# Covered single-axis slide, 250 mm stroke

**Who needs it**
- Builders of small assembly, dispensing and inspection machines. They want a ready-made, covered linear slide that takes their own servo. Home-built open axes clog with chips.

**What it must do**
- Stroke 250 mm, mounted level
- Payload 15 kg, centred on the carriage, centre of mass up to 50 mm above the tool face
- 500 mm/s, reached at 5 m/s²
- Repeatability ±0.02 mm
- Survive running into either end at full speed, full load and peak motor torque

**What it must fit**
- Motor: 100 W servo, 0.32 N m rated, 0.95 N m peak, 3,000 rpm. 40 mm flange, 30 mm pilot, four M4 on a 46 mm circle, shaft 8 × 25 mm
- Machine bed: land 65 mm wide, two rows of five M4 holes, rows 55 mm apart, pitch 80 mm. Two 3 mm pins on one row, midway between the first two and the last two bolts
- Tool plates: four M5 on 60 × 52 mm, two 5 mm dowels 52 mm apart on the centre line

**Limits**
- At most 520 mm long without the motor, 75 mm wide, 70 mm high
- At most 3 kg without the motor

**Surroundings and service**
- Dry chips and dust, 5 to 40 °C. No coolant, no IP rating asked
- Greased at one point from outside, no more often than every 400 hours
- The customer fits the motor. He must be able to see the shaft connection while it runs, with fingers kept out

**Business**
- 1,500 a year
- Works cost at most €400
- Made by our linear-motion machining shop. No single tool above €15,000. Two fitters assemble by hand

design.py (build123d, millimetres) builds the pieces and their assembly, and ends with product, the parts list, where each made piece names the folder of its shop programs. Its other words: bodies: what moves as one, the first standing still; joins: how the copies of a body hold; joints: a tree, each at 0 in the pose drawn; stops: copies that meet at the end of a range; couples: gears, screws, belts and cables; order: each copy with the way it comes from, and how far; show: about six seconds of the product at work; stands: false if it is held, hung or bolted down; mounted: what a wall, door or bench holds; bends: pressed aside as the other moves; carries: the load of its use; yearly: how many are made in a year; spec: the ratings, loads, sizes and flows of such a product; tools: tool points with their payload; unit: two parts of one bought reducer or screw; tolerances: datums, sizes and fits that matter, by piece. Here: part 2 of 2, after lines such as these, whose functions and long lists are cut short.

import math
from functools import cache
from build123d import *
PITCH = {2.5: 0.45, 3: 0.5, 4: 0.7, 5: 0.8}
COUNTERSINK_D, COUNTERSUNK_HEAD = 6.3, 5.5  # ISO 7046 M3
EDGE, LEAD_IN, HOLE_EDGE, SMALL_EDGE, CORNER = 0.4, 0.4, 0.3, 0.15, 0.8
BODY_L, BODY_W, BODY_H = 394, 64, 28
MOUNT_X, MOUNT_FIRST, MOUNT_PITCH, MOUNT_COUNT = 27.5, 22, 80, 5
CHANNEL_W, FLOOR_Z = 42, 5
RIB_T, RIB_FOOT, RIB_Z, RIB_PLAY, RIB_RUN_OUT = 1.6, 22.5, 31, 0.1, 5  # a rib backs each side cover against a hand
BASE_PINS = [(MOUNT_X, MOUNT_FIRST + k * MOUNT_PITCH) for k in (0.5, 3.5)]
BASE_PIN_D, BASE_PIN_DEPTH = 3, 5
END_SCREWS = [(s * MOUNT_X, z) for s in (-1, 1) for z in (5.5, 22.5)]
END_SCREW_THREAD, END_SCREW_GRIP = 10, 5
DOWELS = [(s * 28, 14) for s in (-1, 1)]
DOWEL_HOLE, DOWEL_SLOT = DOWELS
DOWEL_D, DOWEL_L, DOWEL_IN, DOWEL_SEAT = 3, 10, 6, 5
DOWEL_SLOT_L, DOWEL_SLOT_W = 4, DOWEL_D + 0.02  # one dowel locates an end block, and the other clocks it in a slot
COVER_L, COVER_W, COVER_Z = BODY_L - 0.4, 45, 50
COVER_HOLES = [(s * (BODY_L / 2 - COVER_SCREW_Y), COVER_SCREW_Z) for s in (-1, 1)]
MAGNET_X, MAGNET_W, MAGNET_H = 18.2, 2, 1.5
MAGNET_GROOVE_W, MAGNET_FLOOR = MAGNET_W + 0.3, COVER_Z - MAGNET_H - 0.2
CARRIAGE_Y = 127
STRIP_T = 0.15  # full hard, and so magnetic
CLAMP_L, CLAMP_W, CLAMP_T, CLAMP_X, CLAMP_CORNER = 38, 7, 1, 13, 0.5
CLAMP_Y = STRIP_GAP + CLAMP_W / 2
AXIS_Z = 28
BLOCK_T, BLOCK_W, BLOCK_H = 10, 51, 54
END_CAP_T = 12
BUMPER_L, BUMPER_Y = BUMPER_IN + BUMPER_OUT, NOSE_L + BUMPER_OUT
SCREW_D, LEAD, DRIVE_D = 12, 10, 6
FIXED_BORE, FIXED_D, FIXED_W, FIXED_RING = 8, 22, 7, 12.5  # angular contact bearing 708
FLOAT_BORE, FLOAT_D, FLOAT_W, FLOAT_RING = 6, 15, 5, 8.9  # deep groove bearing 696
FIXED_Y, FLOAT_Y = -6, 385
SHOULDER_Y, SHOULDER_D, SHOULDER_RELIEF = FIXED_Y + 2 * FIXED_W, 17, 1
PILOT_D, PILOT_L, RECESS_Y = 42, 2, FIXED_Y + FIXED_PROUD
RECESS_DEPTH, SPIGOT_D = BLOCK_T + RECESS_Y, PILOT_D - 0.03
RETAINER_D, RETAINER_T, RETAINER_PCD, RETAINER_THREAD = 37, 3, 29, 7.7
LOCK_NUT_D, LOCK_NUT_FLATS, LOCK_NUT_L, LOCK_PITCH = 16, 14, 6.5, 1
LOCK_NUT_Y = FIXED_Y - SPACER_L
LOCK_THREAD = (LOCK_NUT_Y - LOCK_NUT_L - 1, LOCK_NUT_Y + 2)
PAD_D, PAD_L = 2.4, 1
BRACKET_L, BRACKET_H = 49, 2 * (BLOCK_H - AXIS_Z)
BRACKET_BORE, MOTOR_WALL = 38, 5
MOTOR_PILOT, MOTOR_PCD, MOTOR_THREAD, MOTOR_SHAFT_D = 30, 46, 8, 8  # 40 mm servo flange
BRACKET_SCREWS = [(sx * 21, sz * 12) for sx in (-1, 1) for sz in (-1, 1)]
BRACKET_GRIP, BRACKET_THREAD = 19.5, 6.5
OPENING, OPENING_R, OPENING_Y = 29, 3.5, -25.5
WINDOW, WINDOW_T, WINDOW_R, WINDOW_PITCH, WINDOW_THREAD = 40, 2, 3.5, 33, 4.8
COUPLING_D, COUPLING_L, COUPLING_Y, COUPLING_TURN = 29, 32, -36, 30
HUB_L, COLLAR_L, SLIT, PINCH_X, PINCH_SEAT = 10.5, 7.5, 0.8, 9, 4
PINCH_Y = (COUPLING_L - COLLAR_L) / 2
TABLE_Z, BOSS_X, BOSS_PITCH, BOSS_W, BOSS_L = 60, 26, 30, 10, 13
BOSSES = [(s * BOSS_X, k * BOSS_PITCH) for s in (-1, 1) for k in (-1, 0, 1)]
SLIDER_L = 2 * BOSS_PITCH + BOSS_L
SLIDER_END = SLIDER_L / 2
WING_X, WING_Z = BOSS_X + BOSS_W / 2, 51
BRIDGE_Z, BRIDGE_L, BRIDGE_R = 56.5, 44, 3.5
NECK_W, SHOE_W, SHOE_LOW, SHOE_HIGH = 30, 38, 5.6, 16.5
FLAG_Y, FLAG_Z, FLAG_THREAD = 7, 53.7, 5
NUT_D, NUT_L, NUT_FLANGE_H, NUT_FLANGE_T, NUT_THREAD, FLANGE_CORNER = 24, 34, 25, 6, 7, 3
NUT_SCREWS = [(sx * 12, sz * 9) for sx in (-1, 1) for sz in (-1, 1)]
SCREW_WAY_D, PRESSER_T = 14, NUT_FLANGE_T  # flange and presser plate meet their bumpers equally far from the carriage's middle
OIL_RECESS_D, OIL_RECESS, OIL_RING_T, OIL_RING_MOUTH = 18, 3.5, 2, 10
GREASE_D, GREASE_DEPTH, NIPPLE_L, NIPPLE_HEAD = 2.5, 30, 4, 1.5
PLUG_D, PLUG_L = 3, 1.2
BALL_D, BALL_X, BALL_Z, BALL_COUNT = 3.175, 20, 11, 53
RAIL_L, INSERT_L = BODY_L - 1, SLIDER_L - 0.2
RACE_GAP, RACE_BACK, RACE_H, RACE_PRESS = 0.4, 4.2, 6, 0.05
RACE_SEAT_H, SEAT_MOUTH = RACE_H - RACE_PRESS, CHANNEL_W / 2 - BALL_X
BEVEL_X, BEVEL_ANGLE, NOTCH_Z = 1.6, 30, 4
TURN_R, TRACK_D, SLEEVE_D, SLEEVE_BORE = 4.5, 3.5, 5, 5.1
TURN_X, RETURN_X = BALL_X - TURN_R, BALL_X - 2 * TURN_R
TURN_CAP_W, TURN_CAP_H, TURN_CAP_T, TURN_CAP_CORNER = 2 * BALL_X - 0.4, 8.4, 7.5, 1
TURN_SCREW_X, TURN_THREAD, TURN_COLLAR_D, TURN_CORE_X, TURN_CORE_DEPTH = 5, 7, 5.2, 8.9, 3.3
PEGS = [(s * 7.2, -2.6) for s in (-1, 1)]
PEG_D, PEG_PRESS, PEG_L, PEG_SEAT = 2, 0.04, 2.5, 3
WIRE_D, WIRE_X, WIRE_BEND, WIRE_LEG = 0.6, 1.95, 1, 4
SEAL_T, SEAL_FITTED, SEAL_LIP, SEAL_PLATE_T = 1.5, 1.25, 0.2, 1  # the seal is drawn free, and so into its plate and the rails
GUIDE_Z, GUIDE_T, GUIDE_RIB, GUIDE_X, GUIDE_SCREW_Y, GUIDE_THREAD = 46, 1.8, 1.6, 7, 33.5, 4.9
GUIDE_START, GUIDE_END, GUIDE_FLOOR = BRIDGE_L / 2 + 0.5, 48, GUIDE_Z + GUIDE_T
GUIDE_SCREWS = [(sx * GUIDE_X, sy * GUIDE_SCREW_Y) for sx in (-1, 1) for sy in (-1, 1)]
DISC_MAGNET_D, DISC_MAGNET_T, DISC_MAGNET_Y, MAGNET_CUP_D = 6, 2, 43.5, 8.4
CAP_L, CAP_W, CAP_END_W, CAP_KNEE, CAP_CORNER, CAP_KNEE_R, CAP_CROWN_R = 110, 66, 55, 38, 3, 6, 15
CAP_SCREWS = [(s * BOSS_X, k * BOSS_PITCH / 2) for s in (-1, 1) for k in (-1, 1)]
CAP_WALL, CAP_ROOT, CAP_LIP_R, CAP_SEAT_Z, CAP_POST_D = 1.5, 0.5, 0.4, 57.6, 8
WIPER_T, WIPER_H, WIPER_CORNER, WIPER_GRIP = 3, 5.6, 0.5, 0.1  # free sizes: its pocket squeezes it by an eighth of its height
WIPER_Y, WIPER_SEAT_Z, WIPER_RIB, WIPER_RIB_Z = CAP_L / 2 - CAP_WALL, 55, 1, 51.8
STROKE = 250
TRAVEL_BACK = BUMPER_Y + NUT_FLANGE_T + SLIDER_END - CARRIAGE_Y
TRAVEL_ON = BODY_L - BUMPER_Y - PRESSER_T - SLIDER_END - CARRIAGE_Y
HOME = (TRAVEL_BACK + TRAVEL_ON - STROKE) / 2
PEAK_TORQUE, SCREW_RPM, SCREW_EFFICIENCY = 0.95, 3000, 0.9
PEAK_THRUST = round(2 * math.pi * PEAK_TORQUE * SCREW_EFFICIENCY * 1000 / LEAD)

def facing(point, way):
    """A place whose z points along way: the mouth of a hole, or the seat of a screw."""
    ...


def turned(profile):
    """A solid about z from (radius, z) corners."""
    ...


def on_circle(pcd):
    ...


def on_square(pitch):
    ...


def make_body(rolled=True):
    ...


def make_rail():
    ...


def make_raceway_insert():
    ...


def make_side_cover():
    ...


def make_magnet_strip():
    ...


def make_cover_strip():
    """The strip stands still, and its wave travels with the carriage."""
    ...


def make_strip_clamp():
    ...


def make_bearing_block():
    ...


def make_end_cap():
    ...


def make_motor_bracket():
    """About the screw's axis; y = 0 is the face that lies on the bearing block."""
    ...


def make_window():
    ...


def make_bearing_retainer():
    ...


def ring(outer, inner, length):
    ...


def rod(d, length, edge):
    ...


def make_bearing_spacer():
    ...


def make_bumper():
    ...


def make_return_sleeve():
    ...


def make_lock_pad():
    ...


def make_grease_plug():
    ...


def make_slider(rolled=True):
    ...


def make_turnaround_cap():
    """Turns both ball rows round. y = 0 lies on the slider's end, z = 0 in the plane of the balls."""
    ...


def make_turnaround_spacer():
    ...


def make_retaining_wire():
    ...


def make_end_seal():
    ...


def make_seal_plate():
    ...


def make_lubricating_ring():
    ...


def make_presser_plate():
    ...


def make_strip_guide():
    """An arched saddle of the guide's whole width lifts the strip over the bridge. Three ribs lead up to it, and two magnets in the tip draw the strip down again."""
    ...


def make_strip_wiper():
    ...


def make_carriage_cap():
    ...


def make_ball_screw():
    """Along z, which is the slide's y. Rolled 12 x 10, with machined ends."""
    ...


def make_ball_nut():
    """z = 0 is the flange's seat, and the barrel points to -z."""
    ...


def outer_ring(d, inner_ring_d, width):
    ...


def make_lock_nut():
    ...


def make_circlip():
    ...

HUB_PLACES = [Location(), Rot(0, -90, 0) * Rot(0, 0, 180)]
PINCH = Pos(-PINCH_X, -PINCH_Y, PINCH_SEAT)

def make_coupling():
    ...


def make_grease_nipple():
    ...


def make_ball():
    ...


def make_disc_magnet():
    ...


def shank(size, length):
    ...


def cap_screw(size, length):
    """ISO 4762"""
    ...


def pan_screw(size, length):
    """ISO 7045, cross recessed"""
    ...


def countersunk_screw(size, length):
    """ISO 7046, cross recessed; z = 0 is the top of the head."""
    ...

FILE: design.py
def set_screw(size, length):
    """ISO 4026"""
    with BuildPart() as screw:
        add(turned([(0, 0), *shank(size, length)]))
        with BuildSketch():
            RegularPolygon(size / 4, 6, major_radius=False)
        extrude(amount=-0.4 * size, mode=Mode.SUBTRACT)
    return screw.part


def on_circuit(run):
    """x and y in the right-hand circuit, so far round it from the motor end of the loaded row."""
    half, run = divmod(run % CIRCUIT_L, CIRCUIT_L / 2)
    way, angle = 1 - 2 * half, max(run - SLIDER_L, 0) / TURN_R
    return TURN_X + way * TURN_R * math.cos(angle), way * (min(run, SLIDER_L) - SLIDER_END + TURN_R * math.sin(angle))


CIRCUIT_L = 2 * (SLIDER_L + math.pi * TURN_R)
BALL_RUNS = [(k + 0.5) * CIRCUIT_L / BALL_COUNT for k in range(BALL_COUNT)]
BALLS = [(s * x, y) for s in (1, -1) for x, y in map(on_circuit, BALL_RUNS)]

# Places
BOTH_WAYS = [Location(), Rot(0, 0, 180)]
MIDDLE = Pos(0, BODY_L / 2, 0)
BODY_ENDS = [MIDDLE * turn * Pos(0, -BODY_L / 2, 0) for turn in BOTH_WAYS]
CARRIAGE = Pos(0, CARRIAGE_Y, 0)
SLIDER_ENDS = [CARRIAGE * turn * Pos(0, SLIDER_END, BALL_Z) for turn in BOTH_WAYS]
BRACKET = Pos(0, -BLOCK_T, AXIS_Z)
COUPLING = Pos(0, COUPLING_Y, AXIS_Z) * Rot(0, COUPLING_TURN, 0)
TO_MOTOR, FROM_MOTOR = Rot(90, 0, 0), Rot(90, 0, 0) * Rot(0, 180, 0)


def on_axis(y, way=TO_MOTOR):
    return Pos(0, y, AXIS_Z) * way


if __name__ == "__main__":
    rail, side_cover, magnet_strip, strip_clamp, bumper = make_rail(), make_side_cover(), make_magnet_strip(), make_strip_clamp(), make_bumper()
    insert, sleeve, turn_cap, turn_spacer, wire = make_raceway_insert(), make_return_sleeve(), make_turnaround_cap(), make_turnaround_spacer(), make_retaining_wire()
    seal, seal_plate, oil_ring, guide, wiper = make_end_seal(), make_seal_plate(), make_lubricating_ring(), make_strip_guide(), make_strip_wiper()
    ball, disc_magnet, dowel = make_ball(), make_disc_magnet(), rod(DOWEL_D, DOWEL_L, HOLE_EDGE)
    fixed_inner, fixed_outer = ring(FIXED_RING, FIXED_BORE, FIXED_W), outer_ring(FIXED_D, FIXED_RING, FIXED_W)
    nut_seat, presser_seat = on_axis(CARRIAGE_Y - SLIDER_END), on_axis(CARRIAGE_Y + SLIDER_END, FROM_MOTOR)
    window = BRACKET * Pos(0, OPENING_Y, BRACKET_H / 2)
    lock_y = LOCK_NUT_Y - LOCK_NUT_L / 2
    assembly = Compound(children=[
        Location() * make_body(),  # Body-1
        *[MIDDLE * turn * Pos(BALL_X, 0, BALL_Z) * rail for turn in BOTH_WAYS],  # Rail
        *[end * Pos(x, DOWEL_IN, z) * TO_MOTOR * dowel for end in BODY_ENDS for x, z in DOWELS],  # Dowel
        BODY_ENDS[0] * make_bearing_block(),  # Bearing block-1
        BODY_ENDS[1] * make_end_cap(),  # End cap-1
        *[end * Pos(x, -END_SCREW_GRIP, z) * TO_MOTOR * cap_screw(4, 12) for end in BODY_ENDS for x, z in END_SCREWS],  # End block screw
        *[end * on_axis(BUMPER_Y) * bumper for end in BODY_ENDS],  # Bumper
        *[on_axis(SHOULDER_Y - k * FIXED_W) * fixed_outer for k in (0, 1)],  # Fixed bearing outer ring
        *[on_axis(SHOULDER_Y - k * FIXED_W) * fixed_inner for k in (0, 1)],  # Fixed bearing inner ring
        on_axis(FIXED_Y) * make_bearing_retainer(),  # Bearing retainer-1
        *[on_axis(FIXED_Y - RETAINER_T) * Pos(x, z) * cap_screw(3, 10) for x, z in on_circle(RETAINER_PCD)],  # Retainer screw
        on_axis(0, FROM_MOTOR) * make_ball_screw(),  # Ball screw-1
        on_axis(FIXED_Y) * make_bearing_spacer(),  # Bearing spacer-1
        on_axis(LOCK_NUT_Y) * make_lock_nut(),  # Lock nut-1
        Pos(0, lock_y, AXIS_Z + FIXED_BORE / 2) * make_lock_pad(),  # Lock pad-1
        Pos(0, lock_y, AXIS_Z + FIXED_BORE / 2 + PAD_L + 3) * set_screw(3, 3),  # Lock nut set screw-1
        on_axis(FLOAT_Y, FROM_MOTOR) * outer_ring(FLOAT_D, FLOAT_RING, FLOAT_W),  # Floating bearing outer ring-1
        on_axis(FLOAT_Y, FROM_MOTOR) * ring(FLOAT_RING, FLOAT_BORE, FLOAT_W),  # Floating bearing inner ring-1
        on_axis(FLOAT_Y + FLOAT_W, FROM_MOTOR) * make_circlip(),  # Circlip-1
        COUPLING * make_coupling(),  # Coupling-1
        *[COUPLING * hub * PINCH * cap_screw(3, 12) for hub in HUB_PLACES],  # Coupling screw
        BRACKET * make_motor_bracket(),  # Motor bracket-1
        *[on_axis(-BLOCK_T - BRACKET_GRIP) * Pos(x, z) * cap_screw(3, 25) for x, z in BRACKET_SCREWS],  # Bracket screw
        window * make_window(),  # Window-1
        *[window * Pos(x, y, WINDOW_T) * pan_screw(2.5, 6) for x, y in on_square(WINDOW_PITCH)],  # Window screw
        *[MIDDLE * turn * side_cover for turn in BOTH_WAYS],  # Side cover
        *[MIDDLE * turn * Pos(MAGNET_X, 0, MAGNET_FLOOR) * magnet_strip for turn in BOTH_WAYS],  # Magnet strip
        *[MIDDLE * turn * facing((COVER_W / 2, y, z), (1, 0, 0)) * countersunk_screw(3, 6) for turn in BOTH_WAYS for y, z in COVER_HOLES],  # Cover screw
        CARRIAGE * make_cover_strip(),  # Cover strip-1
        *[end * Pos(0, CLAMP_Y, COVER_Z + STRIP_T) * strip_clamp for end in BODY_ENDS],  # Strip clamp
        *[end * Pos(s * CLAMP_X, CLAMP_Y, COVER_Z + STRIP_T + CLAMP_T) * pan_screw(3, 6) for end in BODY_ENDS for s in (-1, 1)],  # Strip screw
        CARRIAGE * make_slider(),  # Slider-1
        *[CARRIAGE * turn * Pos(BALL_X, 0, BALL_Z) * Rot(0, 0, 180) * insert for turn in BOTH_WAYS],  # Raceway insert
        *[CARRIAGE * turn * Pos(RETURN_X, INSERT_L / 2, BALL_Z) * TO_MOTOR * sleeve for turn in BOTH_WAYS],  # Return sleeve
        *[CARRIAGE * Pos(x, y, BALL_Z) * ball for x, y in BALLS],  # Guide ball
        *[end * turn_cap for end in SLIDER_ENDS],  # Turnaround cap
        *[end * Pos(s * TURN_X, 0, 0) * turn_spacer for end in SLIDER_ENDS for s in (-1, 1)],  # Turnaround spacer
        *[CARRIAGE * turn * Pos(BALL_X + WIRE_X, 0, BALL_Z) * wire for turn in BOTH_WAYS],  # Retaining wire
        *[end * Pos(0, TURN_CAP_T, 0) * FROM_MOTOR * seal for end in SLIDER_ENDS],  # End seal
        *[end * Pos(0, TURN_CAP_T + SEAL_FITTED, 0) * FROM_MOTOR * seal_plate for end in SLIDER_ENDS],  # Seal plate
        *[end * Pos(s * TURN_SCREW_X, TURN_CAP_T + SEAL_FITTED + SEAL_PLATE_T, 0) * FROM_MOTOR * pan_screw(2.5, 16) for end in SLIDER_ENDS for s in (-1, 1)],  # Seal screw
        nut_seat * make_ball_nut(),  # Ball nut-1
        *[nut_seat * Pos(x, z, NUT_FLANGE_T) * cap_screw(3, 12) for x, z in NUT_SCREWS],  # Flange screw
        *[presser_seat * Pos(0, 0, -k * OIL_RECESS - OIL_RING_T / 2) * oil_ring for k in (0.75, 0.25)],  # Lubricating ring
        presser_seat * make_presser_plate(),  # Presser plate-1
        *[presser_seat * Pos(x, z, PRESSER_T) * cap_screw(3, 12) for x, z in NUT_SCREWS],  # Presser screw
        CARRIAGE * Pos(0, -FLAG_Y, BRIDGE_Z - PLUG_L) * make_grease_plug(),  # Grease plug-1
        CARRIAGE * Pos(-WING_X, -FLAG_Y, FLAG_Z) * Rot(0, -90, 0) * make_grease_nipple(),  # Grease nipple-1
        *[CARRIAGE * turn * guide for turn in BOTH_WAYS],  # Strip guide
        *[CARRIAGE * turn * Pos(s * GUIDE_X, DISC_MAGNET_Y, GUIDE_FLOOR) * disc_magnet for turn in BOTH_WAYS for s in (-1, 1)],  # Disc magnet
        *[CARRIAGE * Pos(x, y, GUIDE_FLOOR) * pan_screw(2.5, 6) for x, y in GUIDE_SCREWS],  # Guide screw
        CARRIAGE * make_carriage_cap(),  # Carriage cap-1
        *[CARRIAGE * turn * Pos(0, WIPER_Y, COVER_Z + STRIP_T + WIPER_H / 2) * TO_MOTOR * wiper for turn in BOTH_WAYS],  # Strip wiper
        *[CARRIAGE * Pos(x, y, CAP_SEAT_Z) * pan_screw(2.5, 6) for x, y in CAP_SCREWS],  # Cap screw
    ])


def copies(name, last, first=1):
    return [f"{name}-{k}" for k in range(first, last + 1)]


def put(names, way=None, travel=20):
    step = {"put": [names] if isinstance(names, str) else names}
    return step | {"from": way, "travel": travel} if way else step


def fill(side, chords=12):
    """Steps that fill one shut circuit, the deepest ball first. Each is snapped in at the middle of the loaded row,
    where the wire springs aside and back, and is pushed on round the circuit."""
    gate, way = min(BALL_RUNS, key=lambda run: abs(run - SLIDER_END)), (1, -1)[side]
    bends = [half * CIRCUIT_L / 2 - math.pi * TURN_R * k / chords for half in (0, 1) for k in range(chords + 1)]
    runs = [gate + math.remainder(run - gate, CIRCUIT_L) for run in BALL_RUNS]
    steps = []
    for k, run in sorted(enumerate(runs, 1), key=lambda ball: -abs(ball[1] - gate)):
        stations = sorted({run, gate, *(b for b in bends if min(run, gate) < b < max(run, gate))}, reverse=run > gate)
        points = [*map(on_circuit, stations), (BALL_X + WING_X, on_circuit(gate)[1])]
        steps.append({"put": [f"Guide ball-{k + side * BALL_COUNT}"],
                      "path": [[round(way * (b[0] - a[0]), 3), round(b[1] - a[1], 3), 0] for a, b in zip(points, points[1:])]})
    return steps


def made(name, material, finish, **more):
    return {name: {"folder": name.lower().replace(" ", "_"), "material": material, "finish": finish, **more}}


def thread(male, d, pitch, start, end):
    return {"male": male, "d": d, "pitch": pitch, "from": list(start), "to": list(end)}


def block_tolerances(bores, floors=()):
    """An end block's dowel hole and slot, and its bores and their floors as (y, diameter)."""
    hole, flank = [DOWEL_HOLE[0], -DOWEL_SEAT / 2, DOWEL_HOLE[1]], [DOWEL_SLOT[0], -DOWEL_SEAT / 2, DOWEL_SLOT[1] - DOWEL_SLOT_W / 2]
    return {"general": "ISO 2768-mK", "datums": [[0, 0, FLOOR_Z], hole, flank],
            "features": [{"at": hole, "size": "H7", "position": 0.05},
                         *[{"at": [d / 2, y, AXIS_Z], "size": "H7", "position": 0.03, "ra": 0.8} for y, d in bores],
                         *[{"at": [d / 2 - 1, y, AXIS_Z], "place": 0.05} for y, d in floors]]}


def seat_tolerances(way, y):
    """Backs and flanks of the rails' seats (way 1) or the inserts' (way -1): the bars are tight in them at either limit."""
    back, flank = BALL_X + way * RACE_BACK, BALL_X + way * (BEVEL_X + RACE_BACK) / 2
    return [{"at": [s * x, y, BALL_Z + k * RACE_SEAT_H / 2], "place": 0.02} for s in (-1, 1) for x, k in ((back, 0), (flank, -1), (flank, 1))]


def race_tolerances():
    """A bar's width, and the arch to which its groove's wheel is dressed. Ground in place, a pair of grooves is parallel within 0.004,
    and lies within 0.01 of its height over the body's base or under the nut's pocket, whatever the seats stray."""
    lower, upper = [[(BEVEL_X + RACE_BACK) / 2, 0, s * RACE_H / 2] for s in (-1, 1)]
    contact = round(BALL_D / 8**0.5, 3)
    return {"general": "ISO 2768-mK", "datums": [[RACE_BACK, 0, 0], lower],
            "features": [{"at": upper, "place": 0.005}, {"at": [contact, 0, contact], "size": [-0.015, 0.015], "ra": 0.2}]}


UP, DOWN, NEAR, FAR, LEFT, RIGHT = [0, 0, 1], [0, 0, -1], [0, -1, 0], [0, 1, 0], [-1, 0, 0], [1, 0, 0]
PINCH_WAYS = [list((COUPLING * hub * Pos(0, 0, 1)).position - COUPLING.position) for hub in HUB_PLACES]
SILVER, BLACK = "#d8d5de anodised aluminium", "#141a28 anodised aluminium"
BALL_SCREW = "rolled ball screw 12 x 10 C7 with preloaded flanged nut, 60 HRC"  # its ends, its narrow flange and its grease jet are made to order
FIXED_BEARING = "angular contact ball bearing 708A 8x22x7, matched pair"

# The slide is sold bare: servo, encoder, brake and their cables are the machine builder's, and it has no electrics of its own.
product = {
    "name": "Covered ball screw linear axis 65, stroke 250",
    "yearly": 1500,
    "pieces": {
        **made("Body", "aluminium 6063-T6", SILVER, set=True),
        **made("Rail", "bearing steel 100Cr6", "steel"),
        **made("Side cover", "aluminium 6063-T6", SILVER),
        **made("Cover strip", "stainless spring steel 301", "#33374a stainless steel", flexible=True),
        **made("Strip clamp", "stainless steel 304", "stainless steel"),
        **made("Bearing block", "aluminium 6061-T6", SILVER),
        **made("End cap", "aluminium 6061-T6", BLACK),
        **made("Motor bracket", "aluminium 6061-T6", SILVER),
        **made("Window", "acrylic", "clear"),
        **made("Bearing retainer", "alloy steel 42CrMo4", "blackened steel"),
        **made("Bearing spacer", "free-cutting steel 11SMnPb30", "blackened steel"),
        **made("Lock pad", "brass C360", "brass"),
        **made("Bumper", "TPU", "black rubber"),
        **made("Slider", "aluminium 6063-T6", SILVER, set=True),
        **made("Raceway insert", "bearing steel 100Cr6", "steel"),
        **made("Return sleeve", "acetal (POM)", "white plastic"),
        **made("Turnaround cap", "acetal (POM)", "black plastic"),
        **made("Turnaround spacer", "acetal (POM)", "black plastic"),
        **made("Retaining wire", "spring steel", "steel", flexible=True),
        **made("End seal", "rubber NBR", "black rubber"),
        **made("Seal plate", "stainless steel 304", "stainless steel"),
        **made("Lubricating ring", "felt", "white felt"),
        **made("Presser plate", "aluminium 5052-H32", "aluminium"),
        **made("Grease plug", "brass C360", "brass"),
        **made("Strip guide", "PA6", "white plastic"),
        **made("Strip wiper", "felt", "black felt"),
        **made("Carriage cap", "acetal (POM)", "#0d1626 plastic"),
        "Ball screw": {"bought": BALL_SCREW, "material": "steel", "finish": "steel", "grams": 320, "threads": [thread(True, FIXED_BORE, LOCK_PITCH, (0, 0, LOCK_THREAD[0]), (0, 0, LOCK_THREAD[1]))]},
        "Ball nut": {"bought": BALL_SCREW, "material": "steel", "finish": "steel", "grams": 110},
        "Fixed bearing outer ring": {"bought": FIXED_BEARING, "material": "steel", "finish": "steel", "grams": 8},
        "Fixed bearing inner ring": {"bought": FIXED_BEARING, "material": "steel", "finish": "steel", "grams": 4},
        "Floating bearing outer ring": {"bought": "BEARING 696"},
        "Floating bearing inner ring": {"bought": "BEARING 696"},
        "Lock nut": {"bought": "bearing lock nut M8x1 with grub screw hole", "material": "steel", "finish": "blackened steel", "grams": 7,
                     "threads": [thread(False, FIXED_BORE, LOCK_PITCH, (0, 0, 0), (0, 0, LOCK_NUT_L)),
                                 thread(False, 3, PITCH[3], (0, LOCK_NUT_D / 2, LOCK_NUT_L / 2), (0, FIXED_BORE / 2, LOCK_NUT_L / 2))]},
        "Coupling": {"bought": "clamping double disc coupling 29 x 32, bores 8 and 6, 4 N m", "material": "aluminium", "finish": "aluminium", "grams": 45,
                     "threads": [thread(False, 3, PITCH[3], *[(hub * Pos(-PINCH_X, -PINCH_Y, z)).position for z in (-SLIT / 2, -10)]) for hub in HUB_PLACES]},
        "Grease nipple": {"bought": "funnel grease nipple M3", "material": "brass", "finish": "brass", "grams": 0.4, "threads": [thread(True, 3, PITCH[3], (0, 0, 0), (0, 0, -NIPPLE_L))]},
        "Magnet strip": {"bought": "rubber magnet strip 2 x 1.5", "material": "rubber", "finish": "black rubber", "grams": 4.4},
        "Disc magnet": {"bought": "MAGNET 6x2"},
        "Guide ball": {"bought": "BALL 3.175"},
        "Dowel": {"bought": "ISO2338 3x10"},
        "Circlip": {"bought": "DIN6799 5"},
        "End block screw": {"bought": "ISO4762 M4x12"},
        "Retainer screw": {"bought": "ISO4762 M3x10"},
        "Presser screw": {"bought": "ISO4762 M3x12"},
        "Coupling screw": {"bought": "ISO4762 M3x12", "finish": "blackened steel"},
        "Flange screw": {"bought": "ISO4762 M3x12"},
        "Bracket screw": {"bought": "ISO4762 M3x25"},
        "Lock nut set screw": {"bought": "ISO4026 M3x3"},
        "Cover screw": {"bought": "countersunk cross recess screw ISO 7046 M3x6", "material": "stainless steel", "finish": "stainless steel", "grams": 0.4,
                        "threads": [thread(True, 3, PITCH[3], (0, 0, (3 - COUNTERSINK_D) / 2), (0, 0, -6))]},
        "Strip screw": {"bought": "ISO7045 M3x6", "finish": "stainless steel"},
        **{name: {"bought": "ISO7045 M2.5x6", "finish": "stainless steel"} for name in ("Window screw", "Guide screw", "Cap screw")},
        "Seal screw": {"bought": "ISO7045 M2.5x16"},
    },
    "bodies": {
        "frame": ["Body-1"],
        "screw": ["Ball screw-1", *copies("Fixed bearing inner ring", 2), "Bearing spacer-1", "Lock nut-1", "Lock pad-1", "Lock nut set screw-1",
                  "Floating bearing inner ring-1", "Circlip-1", "Coupling-1", *copies("Coupling screw", 2)],
        "carriage": ["Slider-1", *copies("Raceway insert", 2), *copies("Return sleeve", 2), *copies("Guide ball", len(BALLS)), *copies("Turnaround cap", 2),
                     *copies("Turnaround spacer", 4), *copies("Retaining wire", 2), *copies("End seal", 2), *copies("Seal plate", 2), *copies("Seal screw", 4),
                     "Ball nut-1", *copies("Flange screw", 4), *copies("Lubricating ring", 2), "Presser plate-1", *copies("Presser screw", 4), "Grease plug-1",
                     "Grease nipple-1", *copies("Strip guide", 2), *copies("Disc magnet", 4), *copies("Guide screw", 4), "Carriage cap-1",
                     *copies("Strip wiper", 2), *copies("Cap screw", 4)],
    },
    "joins": [
        *[["Body-1", name, "stake"] for name in copies("Rail", 2)],  # pressed in, and the lip rolled over them
        *[["Slider-1", name, "stake"] for name in copies("Raceway insert", 2)],
        *[[name, "Body-1", "press"] for name in copies("Dowel", 4)],  # m6 in H7 is a tap fit, and the end blocks shut them in
        ["Grease plug-1", "Slider-1", "press"],
        ["Bumper-1", "Bearing block-1", "press"],
        ["Bumper-2", "End cap-1", "press"],
        *[[f"Magnet strip-{k}", f"Side cover-{k}", "glue"] for k in (1, 2)],
        *[[f"Disc magnet-{k}", f"Strip guide-{(k + 1) // 2}", "glue"] for k in (1, 2, 3, 4)],
        ["Coupling-1", "Ball screw-1", "clamp"],
    ],
    "joints": [
        {"name": "travel", "type": "slide", "on": "frame", "moves": "carriage", "at": [0, CARRIAGE_Y, BALL_Z], "axis": FAR, "range": [TRAVEL_BACK, TRAVEL_ON]},
        {"name": "screw", "type": "hinge", "on": "frame", "moves": "screw", "at": [0, FIXED_Y + FIXED_W, AXIS_Z], "axis": NEAR},
    ],
    "couples": [{"follows": "screw", "drive": "travel", "ratio": 360 / LEAD, "between": ["Ball screw-1", "Ball nut-1"], "unit": True}],
    "stops": [{"joint": "travel", "at": TRAVEL_BACK, "between": ["Ball nut-1", "Bumper-1"]}, {"joint": "travel", "at": TRAVEL_ON, "between": ["Presser plate-1", "Bumper-2"]}],
    "stands": False,
    "mounted": ["Body-1"],
    "bends": [["Cover strip-1", name] for name in [*copies("Strip guide", 2), *copies("Strip wiper", 2), "Slider-1", "Carriage cap-1"]],
    "tools": [{"on": "Slider-1", "at": [0, CARRIAGE_Y, TABLE_Z], "payload_kg": 15}],
    "carries": [{"on": ["Slider-1"], "newtons": 150}],
    # The carriage's screws, the retainer's and the lock nut's set screw go in with thread lock; those on plastics get 0.1 N m.
    "order": [
        put("Body-1"),
        *[{"put": [f"Rail-{k}"], "path": [[way * BALL_X, 0, 0], [0, 0, RIB_Z]]} for k, way in ((1, -1), (2, 1))],
        put(copies("Dowel", 2), NEAR),
        put(copies("Dowel", 4, 3), FAR),  # with the lips rolled, the body is set on its pads and pin holes, and both rails' grooves are ground in it
        {"group": "far turn", "steps": [put("Turnaround cap-1"), put(copies("Turnaround spacer", 2), NEAR)]},
        {"group": "near turn", "steps": [put("Turnaround cap-2"), put(copies("Turnaround spacer", 4, 3), FAR)]},
        {"group": "far guide", "steps": [put("Strip guide-1"), put(copies("Disc magnet", 2), UP)]},
        {"group": "near guide", "steps": [put("Strip guide-2"), put(copies("Disc magnet", 4, 3), UP)]},
        {"group": "carriage", "steps": [
            put("Slider-1"),
            put("Raceway insert-1", RIGHT), put("Raceway insert-2", LEFT),  # with the lips rolled, both grooves are ground on a mandrel in the nut's pocket
            put(copies("Return sleeve", 2), FAR, 80),
            put("@near turn", NEAR), put("@far turn", FAR),  # each cap lies open side up, and the slider is pressed down onto its pegs
            put("Retaining wire-1", RIGHT),
            put("Retaining wire-2", LEFT),
            put("End seal-1", FAR), put("Seal plate-1", FAR), put(copies("Seal screw", 2), FAR),
            put("End seal-2", NEAR), put("Seal plate-2", NEAR), put(copies("Seal screw", 4, 3), NEAR),
            *fill(0), *fill(1),
            put(["Ball screw-1", "Ball nut-1"], NEAR, 330),
            put(copies("Flange screw", 4), NEAR),  # tightened here on the bench: the pocket has set the nut on the screw's line
            put("Lubricating ring-1", FAR, 240), put("Lubricating ring-2", FAR, 240),
            put("Presser plate-1", FAR, 240), put(copies("Presser screw", 4), FAR),
            put("Grease plug-1", UP), put("Grease nipple-1", LEFT),
            put("@far guide", UP), put("@near guide", UP), put(copies("Guide screw", 4), UP)]},
        put("@carriage", NEAR, 430),
        {"group": "fixed end", "steps": [
            put("Bearing block-1"),
            put("Bumper-1", FAR),
            put(["Fixed bearing outer ring-1", "Fixed bearing inner ring-1"], NEAR, 25),
            put(["Fixed bearing outer ring-2", "Fixed bearing inner ring-2"], NEAR, 25),
            put("Bearing retainer-1", NEAR), put(copies("Retainer screw", 4), NEAR)]},
        put("@fixed end", NEAR, 65),
        put(copies("End block screw", 4), NEAR),
        put("Bearing spacer-1", NEAR, 30), put("Lock nut-1", NEAR, 25), put("Lock pad-1", UP, 30), put("Lock nut set screw-1", UP, 30),
        put(["Floating bearing outer ring-1", "Floating bearing inner ring-1"], FAR),
        put("Circlip-1", UP),
        {"group": "floating end", "steps": [put("End cap-1"), put("Bumper-2", NEAR)]},
        put("@floating end", FAR, 35),
        put(copies("End block screw", 8, 5), FAR),
        {"group": "right cover", "steps": [put("Side cover-1"), put("Magnet strip-1", UP)]},
        {"group": "left cover", "steps": [put("Side cover-2"), put("Magnet strip-2", UP)]},
        put("@right cover", RIGHT), put(copies("Cover screw", 2), RIGHT),
        put("@left cover", LEFT), put(copies("Cover screw", 4, 3), LEFT),
        put("Cover strip-1", UP), put("Strip clamp-1", UP), put(copies("Strip screw", 2), UP),
        {"group": "cap", "steps": [put("Carriage cap-1"), put(copies("Strip wiper", 2), DOWN)]},
        put("@cap", UP), put(copies("Cap screw", 4), UP),  # its wipers press the wave into the strip, which draws the free far end in
        put("Strip clamp-2", UP), put(copies("Strip screw", 4, 3), UP),  # the strip is smoothed flat onto the magnets, and clamped without stretching it
        put("Coupling-1", NEAR), put("Coupling screw-2", PINCH_WAYS[1]), put("Coupling screw-1", PINCH_WAYS[0]),  # the last is tightened through the opening once a motor is on
        put("Motor bracket-1", NEAR, 50), put(copies("Bracket screw", 4), NEAR, 60),
        put("Window-1", UP), put(copies("Window screw", 4), UP),
    ],
    "show": [
        {"move": {"travel": HOME}, "seconds": 0.8},
        {"move": {"travel": HOME + STROKE}, "seconds": 2},
        {"move": {"travel": HOME + STROKE / 2}, "seconds": 1.2},
        {"move": {"travel": HOME}, "seconds": 1.2},
        {"move": {"travel": 0}, "seconds": 0.8},
    ],
    "spec": {
        "grams": 2500,
        "size": [CAP_W, BRACKET_L + BLOCK_T + BODY_L + END_CAP_T, TABLE_Z],
        "rpm": SCREW_RPM,
        "mates": [["Motor bracket-1", f"PCD {MOTOR_PCD}"]],
        # The peak thrust goes from the slider through the nut's flange and the screw into the bearing pair
        "loads": [{"on": "Slider-1", "newtons": PEAK_THRUST, "way": FAR, "at": [0, CARRIAGE_Y, TABLE_Z]}, {"joint": "screw", "newton_metres": PEAK_TORQUE}],
    },
    "tolerances": {
        "Body": {"general": "ISO 2768-mK", "datums": [[MOUNT_X, BODY_L / 2, 0], *[[x, y, BASE_PIN_DEPTH / 2] for x, y in BASE_PINS]],
                 "features": [*[{"at": [x, y, z], "size": "H7", "position": 0.05} for x, z in DOWELS for y in (DOWEL_IN / 2, BODY_L - DOWEL_IN / 2)],
                              *seat_tolerances(1, BODY_L / 2)]},
        "Rail": race_tolerances(),
        "Raceway insert": race_tolerances(),
        "Turnaround cap": {"general": "ISO 2768-mK", "datums": [[0, 0, 0]],
                           "features": [{"at": [x, -PEG_L / 2, z], "d": PEG_D + PEG_PRESS, "size": [-PEG_PRESS, PEG_PRESS], "position": 0.1} for x, z in PEGS]},
        "Bearing block": block_tolerances([(SHOULDER_Y - FIXED_W, FIXED_D), (RECESS_Y - 1, PILOT_D)], [(SHOULDER_Y, FIXED_D), (RECESS_Y, PILOT_D)]),
        "End cap": block_tolerances([(BODY_L - FLOAT_Y - FLOAT_W / 2, FLOAT_D)]),
        "Motor bracket": {"general": "ISO 2768-mK", "datums": [[BLOCK_W / 2 - 2, 0, 0], [SPIGOT_D / 2, PILOT_L / 2, 0]],
                          "features": [{"at": [MOTOR_PILOT / 2, MOTOR_WALL / 2 - BRACKET_L, 0], "size": "H7", "position": 0.03}]},
        "Slider": {"general": "ISO 2768-mK", "datums": [[BOSS_X, BOSS_L / 2 - 1, TABLE_Z], [0, -SLIDER_END, SHOE_LOW + 1]],
                   "features": [*seat_tolerances(-1, 0),
                                {"at": [NUT_D / 2, NUT_L / 2 - SLIDER_END, AXIS_Z], "size": "H7", "position": 0.02, "ra": 0.8},
                                *[{"at": [x, s * (SLIDER_END - PEG_SEAT / 2), BALL_Z + z], "size": "H7", "position": 0.04} for x, z in PEGS for s in (-1, 1)],
                                *[{"at": [x, y, BRIDGE_Z], "size": "H7", "position": 0.03} for x, y in BOSSES if not y]]},
    },
}
